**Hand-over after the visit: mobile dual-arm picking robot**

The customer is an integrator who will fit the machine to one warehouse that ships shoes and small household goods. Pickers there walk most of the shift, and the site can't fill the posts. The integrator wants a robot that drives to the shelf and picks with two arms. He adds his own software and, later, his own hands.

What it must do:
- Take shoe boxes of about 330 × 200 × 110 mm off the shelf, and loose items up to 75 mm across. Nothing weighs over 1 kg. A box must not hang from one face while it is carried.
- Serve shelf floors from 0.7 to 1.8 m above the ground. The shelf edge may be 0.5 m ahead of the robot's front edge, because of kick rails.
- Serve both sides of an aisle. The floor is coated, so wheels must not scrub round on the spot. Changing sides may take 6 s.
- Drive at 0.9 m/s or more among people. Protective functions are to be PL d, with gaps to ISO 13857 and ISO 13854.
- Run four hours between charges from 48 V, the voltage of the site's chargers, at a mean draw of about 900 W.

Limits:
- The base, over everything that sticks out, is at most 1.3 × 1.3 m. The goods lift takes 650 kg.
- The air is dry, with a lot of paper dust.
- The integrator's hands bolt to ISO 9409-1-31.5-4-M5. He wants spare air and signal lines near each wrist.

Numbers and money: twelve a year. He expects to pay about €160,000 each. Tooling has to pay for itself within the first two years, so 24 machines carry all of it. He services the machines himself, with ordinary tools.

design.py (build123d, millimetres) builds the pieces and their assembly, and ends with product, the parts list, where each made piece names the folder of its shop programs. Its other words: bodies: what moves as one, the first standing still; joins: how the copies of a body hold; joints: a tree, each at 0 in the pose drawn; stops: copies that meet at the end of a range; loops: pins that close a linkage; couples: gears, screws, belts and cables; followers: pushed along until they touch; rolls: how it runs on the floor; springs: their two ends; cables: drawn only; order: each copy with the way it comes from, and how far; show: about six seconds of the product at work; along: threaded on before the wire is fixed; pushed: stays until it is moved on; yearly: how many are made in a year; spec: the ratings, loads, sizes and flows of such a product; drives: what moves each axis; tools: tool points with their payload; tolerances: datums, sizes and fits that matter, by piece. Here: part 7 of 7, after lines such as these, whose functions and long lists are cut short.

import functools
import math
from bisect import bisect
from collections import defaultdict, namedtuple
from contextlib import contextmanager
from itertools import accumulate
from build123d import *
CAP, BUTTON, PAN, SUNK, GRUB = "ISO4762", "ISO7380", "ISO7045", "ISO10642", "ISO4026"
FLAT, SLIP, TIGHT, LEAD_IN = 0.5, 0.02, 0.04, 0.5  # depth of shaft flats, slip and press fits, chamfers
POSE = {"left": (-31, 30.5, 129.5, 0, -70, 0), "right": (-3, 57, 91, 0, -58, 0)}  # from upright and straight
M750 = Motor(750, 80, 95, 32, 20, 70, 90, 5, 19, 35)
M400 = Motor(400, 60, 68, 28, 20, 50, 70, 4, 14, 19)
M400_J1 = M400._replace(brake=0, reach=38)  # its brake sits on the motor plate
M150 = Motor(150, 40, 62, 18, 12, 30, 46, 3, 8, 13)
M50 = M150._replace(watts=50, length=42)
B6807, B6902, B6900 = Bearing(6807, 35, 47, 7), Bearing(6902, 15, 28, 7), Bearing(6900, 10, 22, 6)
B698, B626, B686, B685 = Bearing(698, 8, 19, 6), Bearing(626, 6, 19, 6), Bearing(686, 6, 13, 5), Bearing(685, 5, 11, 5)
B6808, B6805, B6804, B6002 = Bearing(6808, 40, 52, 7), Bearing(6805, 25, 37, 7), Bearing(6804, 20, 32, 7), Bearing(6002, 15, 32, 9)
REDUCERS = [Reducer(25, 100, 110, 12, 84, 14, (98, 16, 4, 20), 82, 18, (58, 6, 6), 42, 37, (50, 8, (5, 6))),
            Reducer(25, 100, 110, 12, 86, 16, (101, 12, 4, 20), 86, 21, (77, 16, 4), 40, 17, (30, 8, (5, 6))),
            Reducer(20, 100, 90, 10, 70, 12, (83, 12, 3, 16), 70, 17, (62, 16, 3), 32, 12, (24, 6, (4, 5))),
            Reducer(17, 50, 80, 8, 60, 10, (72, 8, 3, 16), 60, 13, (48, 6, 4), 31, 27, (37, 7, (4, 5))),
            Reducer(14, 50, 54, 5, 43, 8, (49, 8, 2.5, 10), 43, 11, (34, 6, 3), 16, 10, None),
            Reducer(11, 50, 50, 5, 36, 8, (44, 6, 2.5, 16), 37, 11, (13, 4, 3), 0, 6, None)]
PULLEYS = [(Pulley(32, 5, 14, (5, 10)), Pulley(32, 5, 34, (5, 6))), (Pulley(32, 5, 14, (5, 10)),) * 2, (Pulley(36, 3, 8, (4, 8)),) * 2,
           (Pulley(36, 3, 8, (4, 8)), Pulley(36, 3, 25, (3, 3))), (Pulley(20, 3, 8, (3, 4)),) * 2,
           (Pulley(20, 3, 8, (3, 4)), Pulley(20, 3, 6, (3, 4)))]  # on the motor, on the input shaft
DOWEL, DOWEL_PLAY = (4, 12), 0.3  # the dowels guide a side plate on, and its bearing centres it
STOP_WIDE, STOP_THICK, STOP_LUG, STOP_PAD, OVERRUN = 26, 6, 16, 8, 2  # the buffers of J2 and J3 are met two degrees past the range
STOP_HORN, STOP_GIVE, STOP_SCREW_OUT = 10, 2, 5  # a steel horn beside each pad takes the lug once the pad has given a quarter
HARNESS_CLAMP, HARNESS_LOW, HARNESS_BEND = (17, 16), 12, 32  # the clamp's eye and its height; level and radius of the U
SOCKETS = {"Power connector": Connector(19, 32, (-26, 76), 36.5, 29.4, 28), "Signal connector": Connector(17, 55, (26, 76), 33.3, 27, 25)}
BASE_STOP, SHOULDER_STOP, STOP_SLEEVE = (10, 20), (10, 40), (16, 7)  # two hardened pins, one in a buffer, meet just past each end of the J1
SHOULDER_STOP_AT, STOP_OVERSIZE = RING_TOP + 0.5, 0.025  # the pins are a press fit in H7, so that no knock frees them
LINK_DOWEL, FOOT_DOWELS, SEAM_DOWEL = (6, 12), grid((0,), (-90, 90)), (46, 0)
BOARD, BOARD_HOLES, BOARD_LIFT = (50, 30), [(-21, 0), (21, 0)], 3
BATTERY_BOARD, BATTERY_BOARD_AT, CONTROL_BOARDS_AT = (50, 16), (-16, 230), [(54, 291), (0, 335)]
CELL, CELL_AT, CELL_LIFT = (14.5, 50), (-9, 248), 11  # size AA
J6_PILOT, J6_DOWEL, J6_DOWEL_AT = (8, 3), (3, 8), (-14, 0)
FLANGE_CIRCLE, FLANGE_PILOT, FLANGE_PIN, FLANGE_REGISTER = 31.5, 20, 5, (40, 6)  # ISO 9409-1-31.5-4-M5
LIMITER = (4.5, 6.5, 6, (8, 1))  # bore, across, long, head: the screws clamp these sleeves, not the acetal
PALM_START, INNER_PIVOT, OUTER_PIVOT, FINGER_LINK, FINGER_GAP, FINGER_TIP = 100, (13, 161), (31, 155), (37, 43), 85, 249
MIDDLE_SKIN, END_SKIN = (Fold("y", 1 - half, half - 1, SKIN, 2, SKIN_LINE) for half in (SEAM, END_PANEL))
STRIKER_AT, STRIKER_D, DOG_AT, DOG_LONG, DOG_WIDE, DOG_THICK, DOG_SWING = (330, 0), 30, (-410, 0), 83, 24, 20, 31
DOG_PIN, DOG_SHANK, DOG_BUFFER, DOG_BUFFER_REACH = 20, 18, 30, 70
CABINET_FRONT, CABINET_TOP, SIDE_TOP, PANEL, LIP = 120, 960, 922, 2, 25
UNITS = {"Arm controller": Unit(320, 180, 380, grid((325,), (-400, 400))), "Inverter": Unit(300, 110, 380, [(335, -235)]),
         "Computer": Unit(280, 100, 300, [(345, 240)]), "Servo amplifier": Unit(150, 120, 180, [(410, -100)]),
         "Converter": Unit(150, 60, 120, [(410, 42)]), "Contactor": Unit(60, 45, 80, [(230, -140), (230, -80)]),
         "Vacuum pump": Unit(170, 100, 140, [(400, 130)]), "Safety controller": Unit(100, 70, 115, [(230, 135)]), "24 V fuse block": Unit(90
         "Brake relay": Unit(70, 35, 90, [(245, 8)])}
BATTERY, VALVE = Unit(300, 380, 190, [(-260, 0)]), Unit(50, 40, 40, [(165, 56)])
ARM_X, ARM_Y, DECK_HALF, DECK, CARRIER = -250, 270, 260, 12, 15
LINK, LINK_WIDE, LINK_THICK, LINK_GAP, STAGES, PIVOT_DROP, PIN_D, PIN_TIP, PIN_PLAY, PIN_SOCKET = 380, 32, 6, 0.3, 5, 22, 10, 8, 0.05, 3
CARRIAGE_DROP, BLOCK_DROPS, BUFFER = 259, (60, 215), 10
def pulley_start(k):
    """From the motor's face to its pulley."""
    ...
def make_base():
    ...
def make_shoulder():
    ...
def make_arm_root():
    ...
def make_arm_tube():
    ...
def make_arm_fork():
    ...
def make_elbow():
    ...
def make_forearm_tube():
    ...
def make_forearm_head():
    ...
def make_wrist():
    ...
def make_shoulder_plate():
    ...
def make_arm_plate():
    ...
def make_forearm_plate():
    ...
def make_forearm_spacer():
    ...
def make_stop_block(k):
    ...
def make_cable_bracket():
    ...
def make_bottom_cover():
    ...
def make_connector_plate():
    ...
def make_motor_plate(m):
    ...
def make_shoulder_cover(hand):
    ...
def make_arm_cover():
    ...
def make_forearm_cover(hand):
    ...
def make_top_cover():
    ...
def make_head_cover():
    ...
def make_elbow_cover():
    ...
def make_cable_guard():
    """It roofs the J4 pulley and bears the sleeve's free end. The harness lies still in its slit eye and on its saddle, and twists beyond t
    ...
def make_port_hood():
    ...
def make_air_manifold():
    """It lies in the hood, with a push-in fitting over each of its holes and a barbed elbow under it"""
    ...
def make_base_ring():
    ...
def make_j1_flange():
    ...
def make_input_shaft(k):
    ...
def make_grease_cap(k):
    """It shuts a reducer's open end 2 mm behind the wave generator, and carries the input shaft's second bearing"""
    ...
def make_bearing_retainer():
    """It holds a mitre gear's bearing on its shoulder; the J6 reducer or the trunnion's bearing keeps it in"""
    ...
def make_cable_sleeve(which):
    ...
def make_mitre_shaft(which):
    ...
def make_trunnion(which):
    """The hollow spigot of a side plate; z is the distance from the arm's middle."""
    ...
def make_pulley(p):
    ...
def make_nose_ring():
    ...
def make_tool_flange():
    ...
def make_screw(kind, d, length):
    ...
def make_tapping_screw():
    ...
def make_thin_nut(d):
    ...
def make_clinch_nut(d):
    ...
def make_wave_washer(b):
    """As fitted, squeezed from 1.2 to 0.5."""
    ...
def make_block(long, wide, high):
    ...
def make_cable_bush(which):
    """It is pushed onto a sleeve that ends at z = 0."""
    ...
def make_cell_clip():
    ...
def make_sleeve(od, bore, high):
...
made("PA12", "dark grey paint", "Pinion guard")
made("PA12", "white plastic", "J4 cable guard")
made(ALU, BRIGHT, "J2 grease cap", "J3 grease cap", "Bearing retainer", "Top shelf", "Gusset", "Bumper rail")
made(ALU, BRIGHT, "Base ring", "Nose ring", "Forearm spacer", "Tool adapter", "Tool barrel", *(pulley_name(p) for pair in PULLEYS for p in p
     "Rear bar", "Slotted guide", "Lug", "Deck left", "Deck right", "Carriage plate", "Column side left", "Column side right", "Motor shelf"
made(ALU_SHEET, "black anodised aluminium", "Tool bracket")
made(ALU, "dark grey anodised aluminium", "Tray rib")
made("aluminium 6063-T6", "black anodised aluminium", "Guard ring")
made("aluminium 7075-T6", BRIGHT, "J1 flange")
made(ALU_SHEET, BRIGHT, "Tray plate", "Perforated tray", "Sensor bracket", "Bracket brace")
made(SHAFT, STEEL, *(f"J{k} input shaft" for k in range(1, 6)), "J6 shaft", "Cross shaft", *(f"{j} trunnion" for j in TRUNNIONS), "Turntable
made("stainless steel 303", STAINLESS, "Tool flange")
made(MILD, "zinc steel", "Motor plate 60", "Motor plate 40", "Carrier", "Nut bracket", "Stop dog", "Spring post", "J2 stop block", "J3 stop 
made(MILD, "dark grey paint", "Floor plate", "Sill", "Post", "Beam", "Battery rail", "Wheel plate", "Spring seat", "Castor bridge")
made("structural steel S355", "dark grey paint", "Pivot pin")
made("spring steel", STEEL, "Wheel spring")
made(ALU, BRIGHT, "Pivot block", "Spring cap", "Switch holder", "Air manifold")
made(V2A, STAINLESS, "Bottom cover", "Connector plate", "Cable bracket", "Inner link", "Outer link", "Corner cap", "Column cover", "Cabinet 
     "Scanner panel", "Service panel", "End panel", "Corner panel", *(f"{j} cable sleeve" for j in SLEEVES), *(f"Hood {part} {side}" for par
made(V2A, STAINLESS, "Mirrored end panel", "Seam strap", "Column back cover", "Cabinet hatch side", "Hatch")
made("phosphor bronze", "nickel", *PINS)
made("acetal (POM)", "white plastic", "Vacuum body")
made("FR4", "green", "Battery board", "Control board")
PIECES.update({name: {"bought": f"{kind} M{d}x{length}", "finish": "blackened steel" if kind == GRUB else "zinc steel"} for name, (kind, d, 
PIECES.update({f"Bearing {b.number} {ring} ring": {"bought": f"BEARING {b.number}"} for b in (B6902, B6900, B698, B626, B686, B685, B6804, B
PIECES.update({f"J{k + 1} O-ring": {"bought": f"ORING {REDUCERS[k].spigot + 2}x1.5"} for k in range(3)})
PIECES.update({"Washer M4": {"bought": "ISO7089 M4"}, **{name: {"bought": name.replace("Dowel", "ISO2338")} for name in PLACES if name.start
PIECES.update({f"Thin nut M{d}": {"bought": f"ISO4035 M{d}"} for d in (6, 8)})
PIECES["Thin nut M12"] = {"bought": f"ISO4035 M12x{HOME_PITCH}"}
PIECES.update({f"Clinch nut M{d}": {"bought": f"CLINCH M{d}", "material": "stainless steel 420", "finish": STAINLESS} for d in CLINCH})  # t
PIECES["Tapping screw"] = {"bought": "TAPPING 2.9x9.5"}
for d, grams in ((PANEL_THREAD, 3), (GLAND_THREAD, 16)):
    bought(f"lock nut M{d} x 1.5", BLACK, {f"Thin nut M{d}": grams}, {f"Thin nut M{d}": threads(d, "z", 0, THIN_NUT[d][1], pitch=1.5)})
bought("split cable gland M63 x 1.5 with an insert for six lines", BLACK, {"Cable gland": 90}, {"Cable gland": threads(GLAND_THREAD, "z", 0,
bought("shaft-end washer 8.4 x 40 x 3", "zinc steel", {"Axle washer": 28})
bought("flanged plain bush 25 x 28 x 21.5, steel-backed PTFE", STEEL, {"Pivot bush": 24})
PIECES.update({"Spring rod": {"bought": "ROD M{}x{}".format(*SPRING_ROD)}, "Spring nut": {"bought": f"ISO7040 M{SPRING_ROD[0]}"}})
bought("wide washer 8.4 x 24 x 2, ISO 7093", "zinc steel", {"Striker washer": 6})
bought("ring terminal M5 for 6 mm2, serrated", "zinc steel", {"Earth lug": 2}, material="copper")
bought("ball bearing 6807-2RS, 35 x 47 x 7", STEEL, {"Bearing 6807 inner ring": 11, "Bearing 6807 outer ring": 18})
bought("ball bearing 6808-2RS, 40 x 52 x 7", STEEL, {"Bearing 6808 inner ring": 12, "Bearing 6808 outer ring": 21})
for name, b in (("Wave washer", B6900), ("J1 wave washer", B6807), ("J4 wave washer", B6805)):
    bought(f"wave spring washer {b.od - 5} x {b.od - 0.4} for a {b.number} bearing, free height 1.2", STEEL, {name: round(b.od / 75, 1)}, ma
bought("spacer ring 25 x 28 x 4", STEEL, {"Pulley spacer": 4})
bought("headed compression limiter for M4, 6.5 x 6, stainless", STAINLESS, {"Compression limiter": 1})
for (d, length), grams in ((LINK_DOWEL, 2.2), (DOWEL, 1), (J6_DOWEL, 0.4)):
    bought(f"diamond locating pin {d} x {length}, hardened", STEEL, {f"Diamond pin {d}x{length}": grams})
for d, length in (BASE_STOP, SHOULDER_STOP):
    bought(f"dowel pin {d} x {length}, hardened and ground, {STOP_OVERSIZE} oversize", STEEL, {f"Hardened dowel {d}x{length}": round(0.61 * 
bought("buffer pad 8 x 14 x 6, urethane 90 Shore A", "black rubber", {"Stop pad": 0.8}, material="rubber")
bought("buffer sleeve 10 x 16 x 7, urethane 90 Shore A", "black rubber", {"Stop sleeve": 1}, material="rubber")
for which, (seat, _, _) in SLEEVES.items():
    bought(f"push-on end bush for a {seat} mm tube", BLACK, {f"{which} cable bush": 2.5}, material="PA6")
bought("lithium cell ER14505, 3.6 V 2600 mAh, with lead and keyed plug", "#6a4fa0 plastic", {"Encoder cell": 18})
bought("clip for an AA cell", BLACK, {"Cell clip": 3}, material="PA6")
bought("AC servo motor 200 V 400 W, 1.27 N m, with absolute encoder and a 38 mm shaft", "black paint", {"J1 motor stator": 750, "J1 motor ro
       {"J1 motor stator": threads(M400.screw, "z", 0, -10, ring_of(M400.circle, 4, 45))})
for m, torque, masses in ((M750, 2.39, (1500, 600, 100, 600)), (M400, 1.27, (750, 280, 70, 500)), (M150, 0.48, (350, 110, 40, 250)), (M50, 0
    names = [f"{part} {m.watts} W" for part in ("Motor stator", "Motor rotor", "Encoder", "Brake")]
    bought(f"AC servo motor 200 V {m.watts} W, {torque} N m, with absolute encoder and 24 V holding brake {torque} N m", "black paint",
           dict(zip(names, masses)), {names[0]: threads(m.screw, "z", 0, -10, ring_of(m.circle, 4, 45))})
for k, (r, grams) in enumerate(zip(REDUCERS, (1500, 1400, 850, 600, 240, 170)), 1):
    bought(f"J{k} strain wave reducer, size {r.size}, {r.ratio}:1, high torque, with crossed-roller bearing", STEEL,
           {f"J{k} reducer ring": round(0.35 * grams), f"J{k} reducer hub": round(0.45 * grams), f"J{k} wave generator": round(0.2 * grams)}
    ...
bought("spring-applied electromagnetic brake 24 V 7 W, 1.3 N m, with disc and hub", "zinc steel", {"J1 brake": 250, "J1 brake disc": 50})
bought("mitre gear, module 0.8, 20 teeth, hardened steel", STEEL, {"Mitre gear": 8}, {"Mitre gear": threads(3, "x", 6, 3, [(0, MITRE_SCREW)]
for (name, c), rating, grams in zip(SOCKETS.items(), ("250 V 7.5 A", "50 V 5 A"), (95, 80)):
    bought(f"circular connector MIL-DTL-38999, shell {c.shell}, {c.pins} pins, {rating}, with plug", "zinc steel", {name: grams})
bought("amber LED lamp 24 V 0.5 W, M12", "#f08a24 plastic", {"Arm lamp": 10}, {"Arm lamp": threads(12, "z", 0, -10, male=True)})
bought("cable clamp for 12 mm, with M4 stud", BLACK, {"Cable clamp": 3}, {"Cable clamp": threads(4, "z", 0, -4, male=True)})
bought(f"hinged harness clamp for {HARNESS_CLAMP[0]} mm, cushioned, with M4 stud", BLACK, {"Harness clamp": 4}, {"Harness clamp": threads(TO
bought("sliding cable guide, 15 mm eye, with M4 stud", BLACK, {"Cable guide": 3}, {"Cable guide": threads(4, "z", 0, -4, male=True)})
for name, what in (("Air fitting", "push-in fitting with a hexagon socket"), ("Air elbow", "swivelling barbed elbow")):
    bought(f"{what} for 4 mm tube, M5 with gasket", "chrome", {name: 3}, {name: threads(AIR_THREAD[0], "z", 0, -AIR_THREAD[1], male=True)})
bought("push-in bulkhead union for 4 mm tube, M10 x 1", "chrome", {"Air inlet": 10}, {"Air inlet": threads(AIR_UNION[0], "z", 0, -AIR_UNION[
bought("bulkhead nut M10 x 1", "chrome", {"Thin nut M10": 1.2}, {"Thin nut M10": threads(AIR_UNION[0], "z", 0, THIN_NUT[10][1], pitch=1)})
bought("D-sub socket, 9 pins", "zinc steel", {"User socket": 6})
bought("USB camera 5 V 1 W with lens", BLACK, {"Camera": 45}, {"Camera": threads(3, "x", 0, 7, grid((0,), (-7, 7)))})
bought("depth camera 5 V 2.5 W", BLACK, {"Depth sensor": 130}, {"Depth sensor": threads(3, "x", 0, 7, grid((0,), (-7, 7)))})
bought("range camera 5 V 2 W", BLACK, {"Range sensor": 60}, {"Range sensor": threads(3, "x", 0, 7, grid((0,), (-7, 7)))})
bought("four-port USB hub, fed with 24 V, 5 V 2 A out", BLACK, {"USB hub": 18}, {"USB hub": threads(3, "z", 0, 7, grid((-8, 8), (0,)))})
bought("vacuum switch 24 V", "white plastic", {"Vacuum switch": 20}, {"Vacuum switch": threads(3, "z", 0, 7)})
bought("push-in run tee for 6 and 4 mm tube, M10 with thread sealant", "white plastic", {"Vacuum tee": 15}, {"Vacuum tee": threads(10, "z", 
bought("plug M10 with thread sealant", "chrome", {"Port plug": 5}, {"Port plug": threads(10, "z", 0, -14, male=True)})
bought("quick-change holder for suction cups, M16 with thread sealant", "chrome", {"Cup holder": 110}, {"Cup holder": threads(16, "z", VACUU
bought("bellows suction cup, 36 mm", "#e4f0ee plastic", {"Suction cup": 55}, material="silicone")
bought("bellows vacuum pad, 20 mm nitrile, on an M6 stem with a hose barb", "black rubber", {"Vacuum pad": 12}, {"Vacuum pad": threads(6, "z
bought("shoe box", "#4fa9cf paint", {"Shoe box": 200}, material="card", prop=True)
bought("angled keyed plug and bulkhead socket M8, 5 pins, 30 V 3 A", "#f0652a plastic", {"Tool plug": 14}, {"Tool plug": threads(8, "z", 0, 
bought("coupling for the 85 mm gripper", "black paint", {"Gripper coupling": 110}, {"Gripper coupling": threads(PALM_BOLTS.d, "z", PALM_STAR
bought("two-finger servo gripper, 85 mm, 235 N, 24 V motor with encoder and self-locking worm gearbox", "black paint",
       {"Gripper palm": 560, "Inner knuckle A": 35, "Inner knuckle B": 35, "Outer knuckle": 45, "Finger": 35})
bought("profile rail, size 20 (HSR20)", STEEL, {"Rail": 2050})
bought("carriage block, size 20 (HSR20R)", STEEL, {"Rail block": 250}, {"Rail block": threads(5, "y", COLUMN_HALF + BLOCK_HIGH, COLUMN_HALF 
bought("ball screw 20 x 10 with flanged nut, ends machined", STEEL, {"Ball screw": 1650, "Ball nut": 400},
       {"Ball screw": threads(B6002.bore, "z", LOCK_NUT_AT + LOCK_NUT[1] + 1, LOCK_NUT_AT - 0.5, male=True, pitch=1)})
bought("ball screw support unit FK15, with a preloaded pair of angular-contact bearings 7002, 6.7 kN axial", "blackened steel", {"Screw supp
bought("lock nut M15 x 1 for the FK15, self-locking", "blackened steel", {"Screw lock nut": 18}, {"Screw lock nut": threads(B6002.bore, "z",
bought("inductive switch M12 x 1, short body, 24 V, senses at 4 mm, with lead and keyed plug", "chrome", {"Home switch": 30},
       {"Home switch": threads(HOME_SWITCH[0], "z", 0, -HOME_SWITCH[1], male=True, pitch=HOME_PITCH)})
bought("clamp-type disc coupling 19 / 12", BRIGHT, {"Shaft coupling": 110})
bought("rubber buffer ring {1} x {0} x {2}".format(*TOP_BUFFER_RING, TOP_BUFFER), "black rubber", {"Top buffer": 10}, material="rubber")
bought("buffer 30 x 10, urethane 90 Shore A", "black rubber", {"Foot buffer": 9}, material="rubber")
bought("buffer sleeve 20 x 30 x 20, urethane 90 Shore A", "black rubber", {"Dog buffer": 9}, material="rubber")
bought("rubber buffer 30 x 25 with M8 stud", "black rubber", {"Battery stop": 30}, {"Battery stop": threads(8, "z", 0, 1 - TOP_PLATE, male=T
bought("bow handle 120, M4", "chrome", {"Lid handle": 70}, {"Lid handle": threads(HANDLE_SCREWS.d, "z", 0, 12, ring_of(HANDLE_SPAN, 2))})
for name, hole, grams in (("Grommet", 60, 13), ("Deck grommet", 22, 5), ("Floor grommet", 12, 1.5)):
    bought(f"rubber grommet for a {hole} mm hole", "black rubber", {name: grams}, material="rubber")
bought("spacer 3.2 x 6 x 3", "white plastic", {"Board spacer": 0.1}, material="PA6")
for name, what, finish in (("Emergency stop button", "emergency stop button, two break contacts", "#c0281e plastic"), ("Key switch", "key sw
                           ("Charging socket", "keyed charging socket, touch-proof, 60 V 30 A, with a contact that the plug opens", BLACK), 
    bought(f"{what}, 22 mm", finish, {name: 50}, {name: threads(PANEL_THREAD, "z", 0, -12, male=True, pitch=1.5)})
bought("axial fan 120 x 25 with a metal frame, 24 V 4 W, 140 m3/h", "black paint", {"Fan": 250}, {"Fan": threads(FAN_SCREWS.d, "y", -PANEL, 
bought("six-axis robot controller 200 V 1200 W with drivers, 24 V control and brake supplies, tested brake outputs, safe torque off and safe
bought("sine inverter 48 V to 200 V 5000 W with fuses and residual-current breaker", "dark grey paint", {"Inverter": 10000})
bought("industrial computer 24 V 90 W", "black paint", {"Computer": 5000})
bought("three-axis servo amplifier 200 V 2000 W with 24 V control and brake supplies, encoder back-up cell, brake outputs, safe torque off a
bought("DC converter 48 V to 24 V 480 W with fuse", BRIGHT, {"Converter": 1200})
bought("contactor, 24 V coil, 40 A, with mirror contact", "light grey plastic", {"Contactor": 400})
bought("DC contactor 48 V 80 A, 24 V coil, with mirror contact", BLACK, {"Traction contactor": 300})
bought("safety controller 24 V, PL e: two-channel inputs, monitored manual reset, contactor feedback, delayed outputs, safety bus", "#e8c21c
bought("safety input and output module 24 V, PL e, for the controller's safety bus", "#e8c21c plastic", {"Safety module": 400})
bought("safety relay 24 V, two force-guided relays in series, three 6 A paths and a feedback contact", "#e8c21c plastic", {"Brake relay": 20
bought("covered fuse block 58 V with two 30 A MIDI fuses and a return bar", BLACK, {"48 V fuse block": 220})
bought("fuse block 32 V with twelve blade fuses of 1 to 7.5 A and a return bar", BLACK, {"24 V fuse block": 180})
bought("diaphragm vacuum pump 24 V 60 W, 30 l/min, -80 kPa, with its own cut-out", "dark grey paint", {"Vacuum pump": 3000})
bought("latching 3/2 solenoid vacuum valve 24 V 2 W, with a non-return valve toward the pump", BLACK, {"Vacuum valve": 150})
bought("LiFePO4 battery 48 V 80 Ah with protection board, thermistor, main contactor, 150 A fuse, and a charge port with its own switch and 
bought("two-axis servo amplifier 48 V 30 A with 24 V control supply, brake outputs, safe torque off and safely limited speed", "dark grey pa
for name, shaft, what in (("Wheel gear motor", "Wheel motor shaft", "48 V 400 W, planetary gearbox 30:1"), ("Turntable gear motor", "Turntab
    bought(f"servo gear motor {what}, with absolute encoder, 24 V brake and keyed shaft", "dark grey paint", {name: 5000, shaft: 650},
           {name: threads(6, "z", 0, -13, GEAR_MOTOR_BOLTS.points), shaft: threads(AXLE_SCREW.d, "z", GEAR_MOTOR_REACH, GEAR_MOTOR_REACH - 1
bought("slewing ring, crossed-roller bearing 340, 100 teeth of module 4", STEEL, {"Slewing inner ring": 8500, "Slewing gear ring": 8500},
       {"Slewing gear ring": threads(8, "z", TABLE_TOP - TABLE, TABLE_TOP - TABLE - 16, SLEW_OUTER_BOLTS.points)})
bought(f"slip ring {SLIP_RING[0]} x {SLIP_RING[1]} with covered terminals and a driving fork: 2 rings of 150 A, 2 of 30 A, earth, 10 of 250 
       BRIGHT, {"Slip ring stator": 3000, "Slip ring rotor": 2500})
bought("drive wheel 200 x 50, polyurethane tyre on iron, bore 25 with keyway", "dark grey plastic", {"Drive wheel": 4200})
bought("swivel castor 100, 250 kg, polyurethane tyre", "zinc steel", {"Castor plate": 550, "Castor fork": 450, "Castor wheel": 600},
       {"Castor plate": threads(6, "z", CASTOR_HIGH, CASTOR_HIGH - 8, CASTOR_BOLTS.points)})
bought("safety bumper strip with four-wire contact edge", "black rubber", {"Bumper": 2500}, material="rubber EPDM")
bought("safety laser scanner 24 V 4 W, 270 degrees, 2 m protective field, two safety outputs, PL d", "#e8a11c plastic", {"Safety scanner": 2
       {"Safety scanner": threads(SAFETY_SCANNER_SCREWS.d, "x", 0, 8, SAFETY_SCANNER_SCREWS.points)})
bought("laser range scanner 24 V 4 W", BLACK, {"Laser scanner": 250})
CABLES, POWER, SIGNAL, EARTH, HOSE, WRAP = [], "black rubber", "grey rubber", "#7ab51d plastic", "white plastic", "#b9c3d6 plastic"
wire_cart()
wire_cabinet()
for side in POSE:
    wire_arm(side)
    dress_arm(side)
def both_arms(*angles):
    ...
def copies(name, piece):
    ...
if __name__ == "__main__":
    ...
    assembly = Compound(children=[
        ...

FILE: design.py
        *copies("Guard ring", make_guard_ring()),  # Guard ring
        *copies("Turntable pinion", make_pinion()),  # Turntable pinion
        *copies("Pinion guard", make_pinion_guard()),  # Pinion guard
        *copies("Dowel 8x50", make_sleeve(8, 0, 50)),  # Dowel 8x50
        *copies("Stop dog", make_dog()),  # Stop dog
        *copies("Dog buffer", make_sleeve(DOG_BUFFER, DOG_PIN, DOG_THICK + 0.5)),  # Dog buffer
        *copies("Dog pin", make_dog_pin()),  # Dog pin
        *copies("Home switch", make_home_switch()),  # Home switch
        *copies("Battery stop", make_battery_stop()),  # Battery stop
        *copies("Corner panel", make_corner_panel()),  # Corner panel
        *copies("Clinch nut M3", make_clinch_nut(3)),  # Clinch nut M3
        *copies("Safety scanner", make_safety_scanner()),  # Safety scanner
        *copies("Thin nut M12", make_thin_nut(12)),  # Thin nut M12
        *copies("Scanner panel", make_skin(MIDDLE_SKIN, notch=True)),  # Scanner panel
        *copies("Middle panel", make_skin(MIDDLE_SKIN)),  # Middle panel
        *copies("Service panel", make_skin(MIDDLE_SKIN, service=True)),  # Service panel
        *copies("Key switch", make_panel_unit("Key switch")),  # Key switch
        *copies("Thin nut M22", make_thin_nut(22)),  # Thin nut M22
        *copies("Charging socket", make_panel_unit("Charging socket")),  # Charging socket
        *copies("End panel", make_skin(END_SKIN, seams=(1,))),  # End panel
        *copies("Mirrored end panel", make_skin(END_SKIN, seams=(-1,))),  # Mirrored end panel
        *copies("Seam strap", make_seam_strap()),  # Seam strap
        *copies("Bumper rail", make_bumper_rail()),  # Bumper rail
        *copies("Bumper", make_bumper()),  # Bumper
        *copies("Laser scanner", make_scanner()),  # Laser scanner
        *copies("Table", make_table()),  # Table
        *copies("Striker", make_striker()),  # Striker
        *copies("Striker washer", make_sleeve(24, 8.4, 2)),  # Striker washer
        *copies("Motor shelf", make_shelf(0)),  # Motor shelf
        *copies("Motor stator 750 W", make_stator(M750)),  # Motor stator 750 W
        *copies("Motor rotor 750 W", make_rotor(M750)),  # Motor rotor 750 W
        *copies("Encoder 750 W", make_encoder(M750)),  # Encoder 750 W
        *copies("Brake 750 W", make_brake(M750)),  # Brake 750 W
        *copies("Shaft coupling", make_shaft_coupling()),  # Shaft coupling
        *copies("Bearing shelf", make_shelf(1)),  # Bearing shelf
        *copies("Screw support", make_screw_support()),  # Screw support
        *copies("Screw support rings", make_support_rings()),  # Screw support rings
        *copies("Screw lock nut", make_lock_nut()),  # Screw lock nut
        *copies("Ball screw", make_ball_screw()),  # Ball screw
        *copies("Bearing 6002 outer ring", make_bearing_ring(B6002, outer=True)),  # Bearing 6002 outer ring
        *copies("Bearing 6002 inner ring", make_bearing_ring(B6002, outer=False)),  # Bearing 6002 inner ring
        *copies("Ball nut", make_ball_nut()),  # Ball nut
        *copies("Nut bracket", make_nut_bracket()),  # Nut bracket
        *copies("Top buffer", make_sleeve(*TOP_BUFFER_RING, TOP_BUFFER)),  # Top buffer
        *copies("Top shelf", make_shelf(2)),  # Top shelf
        *copies("Column side left", make_column_side(-1)),  # Column side left
        *copies("Rail", make_rail()),  # Rail
        *copies("Rail block", make_rail_block()),  # Rail block
        *copies("Column side right", make_column_side(1)),  # Column side right
        *copies("Column cover", make_column_cover()),  # Column cover
        *copies("Column back cover", make_back_cover()),  # Column back cover
        *copies("Switch holder", make_switch_holder()),  # Switch holder
        *copies("Foot buffer", make_sleeve(30, 0, BUFFER)),  # Foot buffer
        *copies("Carriage plate", make_carriage_plate()),  # Carriage plate
        *copies("Gusset", make_gusset()),  # Gusset
        *copies("Carrier", make_carrier()),  # Carrier
        *copies("Cable clamp", make_cable_clamp()),  # Cable clamp
        *copies("Harness clamp", make_cable_clamp(*HARNESS_CLAMP)),  # Harness clamp

        *copies("Cable guide", make_cable_clamp(eye=15)),  # Cable guide
        *copies("Inner link", make_scissor_link(PIN_TIP)),  # Inner link
        *copies("Outer link", make_scissor_link(PIN_D)),  # Outer link
        *copies("Centre pin", make_pin("Centre pin")),  # Centre pin
        *copies("Lug", make_lug()),  # Lug
        *copies("Slotted guide", make_guide()),  # Slotted guide
        *copies("Fixed pin", make_pin("Fixed pin")),  # Fixed pin
        *copies("Foot roller pin", make_pin("Foot roller pin")),  # Foot roller pin
        *copies("Sliding pin", make_pin("Sliding pin")),  # Sliding pin
        *copies("Side bar", make_side_bar()),  # Side bar
        *copies("Front bar", make_cross_bar(front=True)),  # Front bar
        *copies("Rear bar", make_cross_bar(front=False)),  # Rear bar
        *copies("Corner cap", make_corner_cap()),  # Corner cap
        *copies("Top roller pin", make_pin("Top roller pin")),  # Top roller pin
        *copies("Deck left", make_deck(1)),  # Deck left
        *copies("Deck right", make_deck(-1)),  # Deck right
        *copies("Cabinet front", make_cabinet_wall(front=True)),  # Cabinet front
        *copies("Clinch nut M4", make_clinch_nut(4)),  # Clinch nut M4
        *copies("Grommet", make_grommet(60, PANEL)),  # Grommet
        *copies("Cable gland", make_cable_gland()),  # Cable gland
        *copies("Thin nut M63", make_thin_nut(63)),  # Thin nut M63
        *copies("Cabinet back", make_cabinet_wall(front=False)),  # Cabinet back
        *copies("Fan", make_fan()),  # Fan
        *copies("Cabinet side", make_cabinet_side(hatch=False)),  # Cabinet side
        *copies("Cabinet hatch side", make_cabinet_side(hatch=True)),  # Cabinet hatch side
        *copies("Hatch", make_hatch()),  # Hatch
        *copies("Arm controller", make_unit(UNITS["Arm controller"])),  # Arm controller
        *copies("Inverter", make_unit(UNITS["Inverter"])),  # Inverter
        *copies("Computer", make_unit(UNITS["Computer"])),  # Computer
        *copies("Servo amplifier", make_unit(UNITS["Servo amplifier"])),  # Servo amplifier
        *copies("Converter", make_unit(UNITS["Converter"])),  # Converter
        *copies("Contactor", make_unit(UNITS["Contactor"])),  # Contactor
        *copies("Vacuum pump", make_unit(UNITS["Vacuum pump"])),  # Vacuum pump
        *copies("Safety controller", make_unit(UNITS["Safety controller"])),  # Safety controller
        *copies("24 V fuse block", make_unit(UNITS["24 V fuse block"])),  # 24 V fuse block
        *copies("Brake relay", make_unit(UNITS["Brake relay"])),  # Brake relay
        *copies("Cabinet lid", make_cabinet_lid()),  # Cabinet lid
        *copies("Emergency stop button", make_panel_unit("Emergency stop button")),  # Emergency stop button
        *copies("Reset button", make_panel_unit("Reset button")),  # Reset button
        *copies("Lid handle", make_handle()),  # Lid handle
        *copies("Base", make_base()),  # Base
        *copies("J1 input shaft", make_input_shaft(0)),  # J1 input shaft
        *copies("Bearing 6807 outer ring", make_bearing_ring(B6807, outer=True)),  # Bearing 6807 outer ring
        *copies("Bearing 6807 inner ring", make_bearing_ring(B6807, outer=False)),  # Bearing 6807 inner ring
        *copies("J1 wave generator", make_wave_generator(0)),  # J1 wave generator
        *copies("J1 reducer ring", make_reducer_ring(0)),  # J1 reducer ring
        *copies("J1 reducer hub", make_reducer_hub(0)),  # J1 reducer hub
        *copies("J1 O-ring", make_o_ring(REDUCERS[0].spigot + 2)),  # J1 O-ring
        *copies("Pulley 32T 5M bore 34", make_pulley(PULLEYS[0][1])),  # Pulley 32T 5M bore 34
        *copies("J1 belt", make_belt(0)),  # J1 belt
        *copies("J1 motor stator", make_stator(M400_J1)),  # J1 motor stator
        *copies("J1 encoder", make_encoder(M400_J1)),  # J1 encoder
        *copies("Motor stator 400 W", make_stator(M400)),  # Motor stator 400 W
        *copies("J1 motor rotor", make_rotor(M400_J1)),  # J1 motor rotor
        *copies("Encoder 400 W", make_encoder(M400)),  # Encoder 400 W
        *copies("Motor plate 60", make_motor_plate(M400)),  # Motor plate 60
        *copies("J1 brake", make_j1_brake()),  # J1 brake
        *copies("J1 brake disc", make_j1_brake_disc()),  # J1 brake disc
        *copies("Pulley 32T 5M bore 14", make_pulley(PULLEYS[0][0])),  # Pulley 32T 5M bore 14
        *copies("Washer M4", make_sleeve(9, 4.3, 0.8)),  # Washer M4
        *copies("Bottom cover", make_bottom_cover()),  # Bottom cover
        *copies("Connector plate", make_connector_plate()),  # Connector plate
        *copies("Air inlet", make_air_inlet()),  # Air inlet
        *copies("Thin nut M10", make_thin_nut(10)),  # Thin nut M10
        *copies("Thin nut M6", make_thin_nut(6)),  # Thin nut M6
        *copies("Power connector", make_socket(SOCKETS["Power connector"])),  # Power connector
        *copies("Signal connector", make_socket(SOCKETS["Signal connector"])),  # Signal connector
        *copies("Base ring", make_base_ring()),  # Base ring
        *copies("Hardened dowel 10x20", make_sleeve(BASE_STOP[0] + STOP_OVERSIZE, 0, BASE_STOP[1])),  # Hardened dowel 10x20
        *copies("Hardened dowel 10x40", make_sleeve(SHOULDER_STOP[0] + STOP_OVERSIZE, 0, SHOULDER_STOP[1])),  # Hardened dowel 10x40
        *copies("Stop sleeve", make_sleeve(STOP_SLEEVE[0], BASE_STOP[0] + STOP_OVERSIZE + 2 * SLIP, STOP_SLEEVE[1])),  # Stop sleeve
        *copies("J1 wave washer", make_wave_washer(B6807)),  # J1 wave washer
        *copies("J1 flange", make_j1_flange()),  # J1 flange
        *copies("J1 cable sleeve", make_cable_sleeve("J1")),  # J1 cable sleeve
        *copies("J1 cable bush", make_cable_bush("J1")),  # J1 cable bush
        *copies("Shoulder", make_shoulder()),  # Shoulder
        *copies("Dowel 8x24", make_sleeve(8, 0, 24)),  # Dowel 8x24
        *copies("Cable bracket", make_cable_bracket()),  # Cable bracket
        *copies("Upper arm root", make_arm_root()),  # Upper arm root
        *copies("J2 grease cap", make_grease_cap(1)),  # J2 grease cap
        *copies("J2 wave generator", make_wave_generator(1)),  # J2 wave generator
        *copies("J2 reducer ring", make_reducer_ring(1)),  # J2 reducer ring
        *copies("J2 reducer hub", make_reducer_hub(1)),  # J2 reducer hub
        *copies("J2 input shaft", make_input_shaft(1)),  # J2 input shaft
        *copies("J2 O-ring", make_o_ring(REDUCERS[1].spigot + 2)),  # J2 O-ring
        *copies("Bearing 6902 outer ring", make_bearing_ring(B6902, outer=True)),  # Bearing 6902 outer ring
        *copies("Bearing 6902 inner ring", make_bearing_ring(B6902, outer=False)),  # Bearing 6902 inner ring
        *copies("Motor rotor 400 W", make_rotor(M400)),  # Motor rotor 400 W
        *copies("Brake 400 W", make_brake(M400)),  # Brake 400 W
        *copies("J2 belt", make_belt(1)),  # J2 belt
        *copies("Shoulder top cover", make_top_cover()),  # Shoulder top cover
        *copies("J2 trunnion", make_trunnion("J2")),  # J2 trunnion
        *copies("Bearing 6808 outer ring", make_bearing_ring(B6808, outer=True)),  # Bearing 6808 outer ring
        *copies("Bearing 6808 inner ring", make_bearing_ring(B6808, outer=False)),  # Bearing 6808 inner ring
        *copies("Dowel 4x12", make_sleeve(4, 0, 12)),  # Dowel 4x12
        *copies("Shoulder side plate", make_shoulder_plate()),  # Shoulder side plate
        *copies("J2 stop block", make_stop_block(1)),  # J2 stop block
        *copies("Stop pad", make_block(STOP_PAD, STOP_WIDE - STOP_HORN - 2, STOP_THICK)),  # Stop pad
        *copies("Cell clip", make_cell_clip()),  # Cell clip
        *copies("Encoder cell", make_sleeve(CELL[0], 0, CELL[1])),  # Encoder cell
        *copies("Board spacer", make_sleeve(6, 3.2, BOARD_LIFT)),  # Board spacer
        *copies("Battery board", make_board(BATTERY_BOARD, BOARD_HOLES)),  # Battery board
        *copies("Control board", make_board(BOARD, BOARD_HOLES)),  # Control board
        *copies("Shoulder cover left", make_shoulder_cover(1)),  # Shoulder cover left
        *copies("Shoulder cover right", make_shoulder_cover(-1)),  # Shoulder cover right
        *copies("Dowel 6x12", make_sleeve(6, 0, 12)),  # Dowel 6x12
        *copies("Upper arm tube", make_arm_tube()),  # Upper arm tube
        *copies("Upper arm fork", make_arm_fork()),  # Upper arm fork
        *copies("Elbow housing", make_elbow()),  # Elbow housing
        *copies("J3 grease cap", make_grease_cap(2)),  # J3 grease cap
        *copies("J3 wave generator", make_wave_generator(2)),  # J3 wave generator
        *copies("J3 reducer ring", make_reducer_ring(2)),  # J3 reducer ring
        *copies("J3 reducer hub", make_reducer_hub(2)),  # J3 reducer hub
        *copies("J3 input shaft", make_input_shaft(2)),  # J3 input shaft
        *copies("J3 O-ring", make_o_ring(REDUCERS[2].spigot + 2)),  # J3 O-ring
        *copies("J4 input shaft", make_input_shaft(3)),  # J4 input shaft
        *copies("Bearing 6805 outer ring", make_bearing_ring(B6805, outer=True)),  # Bearing 6805 outer ring
        *copies("Bearing 6805 inner ring", make_bearing_ring(B6805, outer=False)),  # Bearing 6805 inner ring
        *copies("Bearing 6804 outer ring", make_bearing_ring(B6804, outer=True)),  # Bearing 6804 outer ring
        *copies("Bearing 6804 inner ring", make_bearing_ring(B6804, outer=False)),  # Bearing 6804 inner ring
        *copies("J4 wave generator", make_wave_generator(3)),  # J4 wave generator
        *copies("J4 reducer ring", make_reducer_ring(3)),  # J4 reducer ring
        *copies("J4 reducer hub", make_reducer_hub(3)),  # J4 reducer hub
        *copies("J4 wave washer", make_wave_washer(B6805)),  # J4 wave washer
        *copies("Pulley spacer", make_sleeve(28, B6805.bore, pulley_start(3))),  # Pulley spacer
        *copies("Motor stator 50 W", make_stator(M50)),  # Motor stator 50 W
        *copies("Motor rotor 50 W", make_rotor(M50)),  # Motor rotor 50 W
        *copies("Encoder 50 W", make_encoder(M50)),  # Encoder 50 W
        *copies("Brake 50 W", make_brake(M50)),  # Brake 50 W
        *copies("Motor plate 40", make_motor_plate(M50)),  # Motor plate 40
        *copies("Pulley 36T 3M bore 8", make_pulley(PULLEYS[2][0])),  # Pulley 36T 3M bore 8
        *copies("J4 belt", make_belt(3)),  # J4 belt
        *copies("Pulley 36T 3M bore 25", make_pulley(PULLEYS[3][1])),  # Pulley 36T 3M bore 25
        *copies("J4 cable guard", make_cable_guard()),  # J4 cable guard
        *copies("Head cover", make_head_cover()),  # Head cover
        *copies("Elbow bottom cover", make_elbow_cover()),  # Elbow bottom cover
        *copies("Arm lamp", make_lamp()),  # Arm lamp
        *copies("Wave washer", make_wave_washer(B6900)),  # Wave washer
        *copies("Bearing 6900 outer ring", make_bearing_ring(B6900, outer=True)),  # Bearing 6900 outer ring
        *copies("Bearing 6900 inner ring", make_bearing_ring(B6900, outer=False)),  # Bearing 6900 inner ring
        *copies("Motor stator 150 W", make_stator(M150)),  # Motor stator 150 W
        *copies("Motor rotor 150 W", make_rotor(M150)),  # Motor rotor 150 W
        *copies("Encoder 150 W", make_encoder(M150)),  # Encoder 150 W
        *copies("Brake 150 W", make_brake(M150)),  # Brake 150 W
        *copies("J3 belt", make_belt(2)),  # J3 belt
        *copies("J3 trunnion", make_trunnion("J3")),  # J3 trunnion
        *copies("Upper arm side plate", make_arm_plate()),  # Upper arm side plate
        *copies("J3 stop block", make_stop_block(2)),  # J3 stop block
        *copies("Upper arm cover", make_arm_cover()),  # Upper arm cover
        *copies("Forearm tube", make_forearm_tube()),  # Forearm tube
        *copies("J4 cable sleeve", make_cable_sleeve("J4")),  # J4 cable sleeve
        *copies("J4 cable bush", make_cable_bush("J4")),  # J4 cable bush
        *copies("Dowel 4x24", make_sleeve(4, 0, 24)),  # Dowel 4x24
        *copies("Forearm spacer", make_forearm_spacer()),  # Forearm spacer
        *copies("Forearm head", make_forearm_head()),  # Forearm head
        *copies("Wrist", make_wrist()),  # Wrist
        *copies("J5 wave generator", make_wave_generator(4)),  # J5 wave generator
        *copies("J5 reducer ring", make_reducer_ring(4)),  # J5 reducer ring
        *copies("J5 reducer hub", make_reducer_hub(4)),  # J5 reducer hub
        *copies("J5 input shaft", make_input_shaft(4)),  # J5 input shaft
        *copies("Bearing 685 outer ring", make_bearing_ring(B685, outer=True)),  # Bearing 685 outer ring
        *copies("Bearing 685 inner ring", make_bearing_ring(B685, outer=False)),  # Bearing 685 inner ring
        *copies("J6 wave generator", make_wave_generator(5)),  # J6 wave generator
        *copies("J6 reducer ring", make_reducer_ring(5)),  # J6 reducer ring
        *copies("J6 reducer hub", make_reducer_hub(5)),  # J6 reducer hub
        *copies("J6 shaft", make_mitre_shaft("J6")),  # J6 shaft
        *copies("Bearing 626 outer ring", make_bearing_ring(B626, outer=True)),  # Bearing 626 outer ring
        *copies("Bearing 626 inner ring", make_bearing_ring(B626, outer=False)),  # Bearing 626 inner ring
        *copies("Mitre gear", make_mitre_gear()),  # Mitre gear
        *copies("Nose ring", make_nose_ring()),  # Nose ring
        *copies("Cross shaft", make_mitre_shaft("Cross")),  # Cross shaft
        *copies("Bearing retainer", make_bearing_retainer()),  # Bearing retainer
        *copies("Diamond pin 3x8", make_diamond_pin(*J6_DOWEL)),  # Diamond pin 3x8
        *copies("Diamond pin 4x12", make_diamond_pin(*DOWEL)),  # Diamond pin 4x12
        *copies("Diamond pin 6x12", make_diamond_pin(*LINK_DOWEL)),  # Diamond pin 6x12
        *copies("Tool flange", make_tool_flange()),  # Tool flange
        *copies("Bearing 698 outer ring", make_bearing_ring(B698, outer=True)),  # Bearing 698 outer ring
        *copies("Bearing 698 inner ring", make_bearing_ring(B698, outer=False)),  # Bearing 698 inner ring
        *copies("Pulley 20T 3M bore 8", make_pulley(PULLEYS[4][0])),  # Pulley 20T 3M bore 8
        *copies("J5 belt", make_belt(4)),  # J5 belt
        *copies("J5 trunnion", make_trunnion("J5")),  # J5 trunnion
        *copies("Forearm side plate", make_forearm_plate()),  # Forearm side plate
        *copies("Bearing 686 outer ring", make_bearing_ring(B686, outer=True)),  # Bearing 686 outer ring
        *copies("Bearing 686 inner ring", make_bearing_ring(B686, outer=False)),  # Bearing 686 inner ring
        *copies("J6 belt", make_belt(5)),  # J6 belt
        *copies("Pulley 20T 3M bore 6", make_pulley(PULLEYS[5][1])),  # Pulley 20T 3M bore 6
        *copies("Forearm cover left", make_forearm_cover(1)),  # Forearm cover left
        *copies("Forearm cover right", make_forearm_cover(-1)),  # Forearm cover right
        *copies("User port hood", make_port_hood()),  # User port hood
        *copies("User socket", make_user_socket()),  # User socket
        *copies("Tapping screw", make_tapping_screw()),  # Tapping screw
        *copies("Air fitting", make_air_fitting()),  # Air fitting
        *copies("Air manifold", make_air_manifold()),  # Air manifold
        *copies("Air elbow", make_air_elbow()),  # Air elbow
        *copies("Dowel 5x10", make_sleeve(5, 0, 10)),  # Dowel 5x10
        *copies("Tool adapter", make_tool_adapter()),  # Tool adapter
        *copies("Tool bracket", make_tool_bracket()),  # Tool bracket
        *copies("Tool plug", make_tool_plug()),  # Tool plug
        *copies("Thin nut M8", make_thin_nut(8)),  # Thin nut M8
        *copies("Vacuum pad", make_vacuum_pad()),  # Vacuum pad
        *copies("USB hub", make_usb_hub()),  # USB hub
        *copies("Gripper coupling", make_gripper_coupling()),  # Gripper coupling
        *copies("Gripper palm", make_gripper_palm()),  # Gripper palm
        *copies("Inner knuckle A", make_knuckle(INNER_PIVOT, 0)),  # Inner knuckle A
        *copies("Outer knuckle", make_knuckle(OUTER_PIVOT)),  # Outer knuckle
        *copies("Finger", make_finger()),  # Finger
        *copies("Inner knuckle B", make_knuckle(INNER_PIVOT, 90 / INNER_PIVOT[0])),  # Inner knuckle B
        *copies("Camera", make_camera()),  # Camera
        *copies("Depth sensor", make_depth_sensor(146)),  # Depth sensor
        *copies("Tray plate", make_tray_plate()),  # Tray plate
        *copies("Tray rib", make_tray_rib()),  # Tray rib
        *copies("Perforated tray", make_tray()),  # Perforated tray
        *copies("Deck grommet", make_grommet(22, DECK)),  # Deck grommet
        *copies("Vacuum valve", make_unit(VALVE)),  # Vacuum valve
        *copies("Hood roof right", make_hood_roof(-1)),  # Hood roof right
        *copies("Hood outer side right", make_hood_side(-1, outer=True)),  # Hood outer side right
        *copies("Hood inner side right", make_hood_side(-1, outer=False)),  # Hood inner side right
        *copies("Sensor bracket", make_sensor_bracket()),  # Sensor bracket
        *copies("Bracket brace", make_bracket_brace()),  # Bracket brace
        *copies("Range sensor", make_depth_sensor(56)),  # Range sensor
        *copies("Vacuum switch", make_vacuum_switch()),  # Vacuum switch
        *copies("Tool barrel", make_tool_barrel()),  # Tool barrel
        *copies("Vacuum body", make_vacuum_body()),  # Vacuum body
        *copies("Compression limiter", make_flanged_bush(*LIMITER)),  # Compression limiter
        *copies("Vacuum tee", make_vacuum_tee()),  # Vacuum tee
        *copies("Port plug", make_port_plug()),  # Port plug
        *copies("Cup holder", make_cup_holder()),  # Cup holder
        *copies("Suction cup", make_suction_cup()),  # Suction cup
        *copies("Hood roof left", make_hood_roof(1)),  # Hood roof left
        *copies("Hood outer side left", make_hood_side(1, outer=True)),  # Hood outer side left
        *copies("Hood inner side left", make_hood_side(1, outer=False)),  # Hood inner side left
        *copies("Shoe box", make_shoe_box()),  # Shoe box
        *copies("Button screw M3x16, thread lock", make_screw(BUTTON, 3, 16)),  # Button screw M3x16, thread lock
        *copies("Button screw M3x8, thread lock", make_screw(BUTTON, 3, 8)),  # Button screw M3x8, thread lock
        *copies("Button screw M4x12, thread lock", make_screw(BUTTON, 4, 12)),  # Button screw M4x12, thread lock
        *copies("Button screw M4x20, thread lock", make_screw(BUTTON, 4, 20)),  # Button screw M4x20, thread lock
        *copies("Button screw M4x8, thread lock", make_screw(BUTTON, 4, 8)),  # Button screw M4x8, thread lock
        *copies("Button screw M5x8, thread lock", make_screw(BUTTON, 5, 8)),  # Button screw M5x8, thread lock
        *copies("Button screw M6x8, thread lock", make_screw(BUTTON, 6, 8)),  # Button screw M6x8, thread lock
        *copies("Button screw M8x16, thread lock", make_screw(BUTTON, 8, 16)),  # Button screw M8x16, thread lock
        *copies("Cap screw M2.5x10, thread lock", make_screw(CAP, 2.5, 10)),  # Cap screw M2.5x10, thread lock
        *copies("Cap screw M2.5x16, thread lock", make_screw(CAP, 2.5, 16)),  # Cap screw M2.5x16, thread lock
        *copies("Cap screw M3x12, thread lock", make_screw(CAP, 3, 12)),  # Cap screw M3x12, thread lock
        *copies("Cap screw M3x16, thread lock", make_screw(CAP, 3, 16)),  # Cap screw M3x16, thread lock
        *copies("Cap screw M3x20, thread lock", make_screw(CAP, 3, 20)),  # Cap screw M3x20, thread lock
        *copies("Cap screw M3x8, thread lock", make_screw(CAP, 3, 8)),  # Cap screw M3x8, thread lock
        *copies("Cap screw M4x12, thread lock", make_screw(CAP, 4, 12)),  # Cap screw M4x12, thread lock
        *copies("Cap screw M4x16, thread lock", make_screw(CAP, 4, 16)),  # Cap screw M4x16, thread lock
        *copies("Cap screw M4x20, thread lock", make_screw(CAP, 4, 20)),  # Cap screw M4x20, thread lock
        *copies("Cap screw M4x25, thread lock", make_screw(CAP, 4, 25)),  # Cap screw M4x25, thread lock
        *copies("Cap screw M4x30, nylon patch", make_screw(CAP, 4, 30)),  # Cap screw M4x30, nylon patch
        *copies("Cap screw M4x30, thread lock", make_screw(CAP, 4, 30)),  # Cap screw M4x30, thread lock
        *copies("Cap screw M5x12, thread lock", make_screw(CAP, 5, 12)),  # Cap screw M5x12, thread lock
        *copies("Cap screw M5x16, thread lock", make_screw(CAP, 5, 16)),  # Cap screw M5x16, thread lock
        *copies("Cap screw M5x20, thread lock", make_screw(CAP, 5, 20)),  # Cap screw M5x20, thread lock
        *copies("Cap screw M5x30, thread lock", make_screw(CAP, 5, 30)),  # Cap screw M5x30, thread lock
        *copies("Cap screw M5x8, thread lock", make_screw(CAP, 5, 8)),  # Cap screw M5x8, thread lock
        *copies("Cap screw M6x12, thread lock", make_screw(CAP, 6, 12)),  # Cap screw M6x12, thread lock
        *copies("Cap screw M6x16, thread lock", make_screw(CAP, 6, 16)),  # Cap screw M6x16, thread lock
        *copies("Cap screw M6x25, thread lock", make_screw(CAP, 6, 25)),  # Cap screw M6x25, thread lock
        *copies("Cap screw M8x25, thread lock", make_screw(CAP, 8, 25)),  # Cap screw M8x25, thread lock
        *copies("Cap screw M8x30, thread lock", make_screw(CAP, 8, 30)),  # Cap screw M8x30, thread lock
        *copies("Cap screw M8x40, thread lock", make_screw(CAP, 8, 40)),  # Cap screw M8x40, thread lock
        *copies("Cap screw M8x50, thread lock", make_screw(CAP, 8, 50)),  # Cap screw M8x50, thread lock
        *copies("Cap screw M8x70, thread lock", make_screw(CAP, 8, 70)),  # Cap screw M8x70, thread lock
        *copies("Countersunk screw M3x10, thread lock", make_screw(SUNK, 3, 10)),  # Countersunk screw M3x10, thread lock
        *copies("Countersunk screw M3x8, nylon patch", make_screw(SUNK, 3, 8)),  # Countersunk screw M3x8, nylon patch
        *copies("Countersunk screw M3x8, thread lock", make_screw(SUNK, 3, 8)),  # Countersunk screw M3x8, thread lock
        *copies("Countersunk screw M4x12, thread lock", make_screw(SUNK, 4, 12)),  # Countersunk screw M4x12, thread lock
        *copies("Countersunk screw M5x12, thread lock", make_screw(SUNK, 5, 12)),  # Countersunk screw M5x12, thread lock
        *copies("Countersunk screw M5x16, thread lock", make_screw(SUNK, 5, 16)),  # Countersunk screw M5x16, thread lock
        *copies("Countersunk screw M5x20, thread lock", make_screw(SUNK, 5, 20)),  # Countersunk screw M5x20, thread lock
        *copies("Countersunk screw M6x20, thread lock", make_screw(SUNK, 6, 20)),  # Countersunk screw M6x20, thread lock
        *copies("Countersunk screw M6x25, thread lock", make_screw(SUNK, 6, 25)),  # Countersunk screw M6x25, thread lock
        *copies("Countersunk screw M8x25, thread lock", make_screw(SUNK, 8, 25)),  # Countersunk screw M8x25, thread lock
        *copies("Countersunk screw M8x30, thread lock", make_screw(SUNK, 8, 30)),  # Countersunk screw M8x30, thread lock
        *copies("Pan screw M3x10", make_screw(PAN, 3, 10)),  # Pan screw M3x10
        *copies("Pan screw M3x16", make_screw(PAN, 3, 16)),  # Pan screw M3x16
        *copies("Pan screw M3x8", make_screw(PAN, 3, 8)),  # Pan screw M3x8
        *copies("Pan screw M4x20", make_screw(PAN, 4, 20)),  # Pan screw M4x20
        *copies("Pan screw M4x25", make_screw(PAN, 4, 25)),  # Pan screw M4x25
        *copies("Pan screw M4x8", make_screw(PAN, 4, 8)),  # Pan screw M4x8
        *copies("Set screw M3x3, thread lock", make_screw(GRUB, 3, 3)),  # Set screw M3x3, thread lock
        *copies("Set screw M3x4, thread lock", make_screw(GRUB, 3, 4)),  # Set screw M3x4, thread lock
        *copies("Set screw M4x5, thread lock", make_screw(GRUB, 4, 5)),  # Set screw M4x5, thread lock
        *copies("Set screw M4x8, thread lock", make_screw(GRUB, 4, 8)),  # Set screw M4x8, thread lock
        *copies("Set screw M5x10, thread lock", make_screw(GRUB, 5, 10)),  # Set screw M5x10, thread lock
        *copies("Set screw M5x6, thread lock", make_screw(GRUB, 5, 6)),  # Set screw M5x6, thread lock
        *copies("Set screw M6x8, thread lock", make_screw(GRUB, 6, 8)),  # Set screw M6x8, thread lock
        *copies("Set screw M8x8, thread lock", make_screw(GRUB, 8, 8)),  # Set screw M8x8, thread lock
    ])

product = {
    "name": "Mobile dual-arm picking robot",
    "yearly": 12,

    "pieces": PIECES,
    "bodies": dict(BODIES),
    "joins": JOINS,
    "joints": JOINTS,
    "stops": STOPS,
    "springs": SPRINGS,
    "loops": LOOPS,
    "couples": COUPLES,
    "followers": [{"joint": "stop dog", "between": ["Stop dog-1", "Striker-1"], "pushed": True}],
    "tolerances": {"together": [[f"Column side {side}", f"{shelf} shelf"] for side in POSE for shelf in ("Motor", "Bearing", "Top")]
                   + [["Carrier", other] for other in ("Carriage plate", "Gusset", "Nut bracket")]},
    "drives": DRIVES,
    "tools": TOOLS,
    "rolls": {"along": [-1, 0, 0], "wheels": [["left wheel", "Drive wheel-1"], ["right wheel", "Drive wheel-2"], *([f"castor wheel {k}", f"Castor wheel-{k}"] for k in range(1, 5))]},
    # Rails: 48 V, 150 A from the battery over the 48 V fuse block's studs to the inverter; two 30 A fuses there guard the leads of the converter
    # and the wheel amplifier, which is fed through the traction contactor. The key switch closes the battery's contactor.
    # The charging socket goes to the battery's charge port, on the cells' side of that contactor: with the key off the battery charges and the rails stay dead.
    # A plug in the socket opens a contact on the safety module, which then keeps the traction contactor open.
    # 200 V AC, 25 A from the inverter through two contactors in series to both arm controllers and the servo amplifier (4400 W in all),
    # for their motors only; its earth is bonded to the table and the cart, and reaches the arms in their power cables.
    # 24 V, 20 A from the converter through the 24 V fuse block to the computer, the vacuum pump, the fan, the safety controller and its module,
    # the USB hubs, and the control supplies of both arm controllers and both amplifiers. No stop cuts these, so vacuum and grip are kept.
    # 24 V, 6 A for the brakes of arms, lifts and table: from that block through the brake relay, which the safety controller switches and reads back.
    # Each arm controller drives its arm's six motors (power cable) and reads their encoders (signal cable).
    # It passes the brake supply on to the two control boards, which switch the six brakes and the lamp; before each release it reads their sense lines,
    # on which a shorted switch or a chafed return shows. A 3.6 V cell keeps the encoders' count through the battery board.
    # From its control supply it throws the latching vacuum valve, which vents the cup to let go, and feeds the gripper or the vacuum switch.
    # 5 V, 2 A from the USB hub on each tool to its three cameras; one data lead goes from the hub to the computer.
    # The servo amplifier drives the lift and turntable motors and reads their three home switches; the wheel amplifier drives the wheels,
    # and feeds and reads the front range scanner. Each of these motors has its encoder and brake on its amplifier.
    # Stops: two stop buttons go to the safety controller, and the four safety scanners and the bumper to its module in the cart, each on two channels.
    # Any of them ramps the drives down; then the brake relay opens and every brake closes, safe torque off is set on all four drive units, and the three contactors open.
    # The stop stays until the reset button is pressed and the mirror contacts show that the relay and all three contactors had opened.
    # At 1 m/s the field reaches 1.7 m ahead of the scanners: 0.7 m for tools and box, 0.15 m to react, 0.43 m to brake at rated torque, 0.1 m for the scanners' error
    # and 0.3 m for a body that leans ahead of its legs. The safety controller allows over 0.3 m/s only while the table faces ahead and the arm controllers'
    # safe zones hold tools and box within those 0.7 m and the cart's width. When table or arms move, the field covers their sweep.
    # The slip ring takes all that passes between cart and table: 48 V to inverter (150 A) and converter (30 A), earth, 24 V to wheel amplifier and safety module,
    # the turntable's motor with its encoder, brake and home switch, and on its two screened channels the drive data and the safety bus. No lead flexes there.
    # The arms' inner harness is of PUR robot cable and PU air tube, rated for 900 degrees of torsion a metre each way; its lines lie loose and greased between the J1 clamps.
    "cables": CABLES,
    "order": ORDER,
    "show": [{"move": {"roll": 400, "left lift": 320, "right lift": 320}, "seconds": 1.5},
             {"move": {"turntable": -25}, "seconds": 1},
             {"move": both_arms((11.4, -2.1, -8.8, 13.2, 10.3, -6.7), (5, 3.7, -17.8, 7.2, 13.9, -5.2)), "seconds": 1.2},
             {"move": {"grip": 40}, "seconds": 0.6},
             {"move": both_arms((-9.4, 0.2, -0.4, -10, 0, 3.4), (-5.8, -2.4, 6.4, -6.6, -4.2, 3.1)), "seconds": 1.2},
             {"move": {"turntable": 30, "left lift": 120, "right lift": 120}, "seconds": 1.5}],
    "spec": {"grams": 480000, "volts": 48, "watts": 900, "run_hours": 4, "mates": [[f"Tool flange-{k}", f"PCD {FLANGE_CIRCLE}"] for k in (1, 2)]},
}
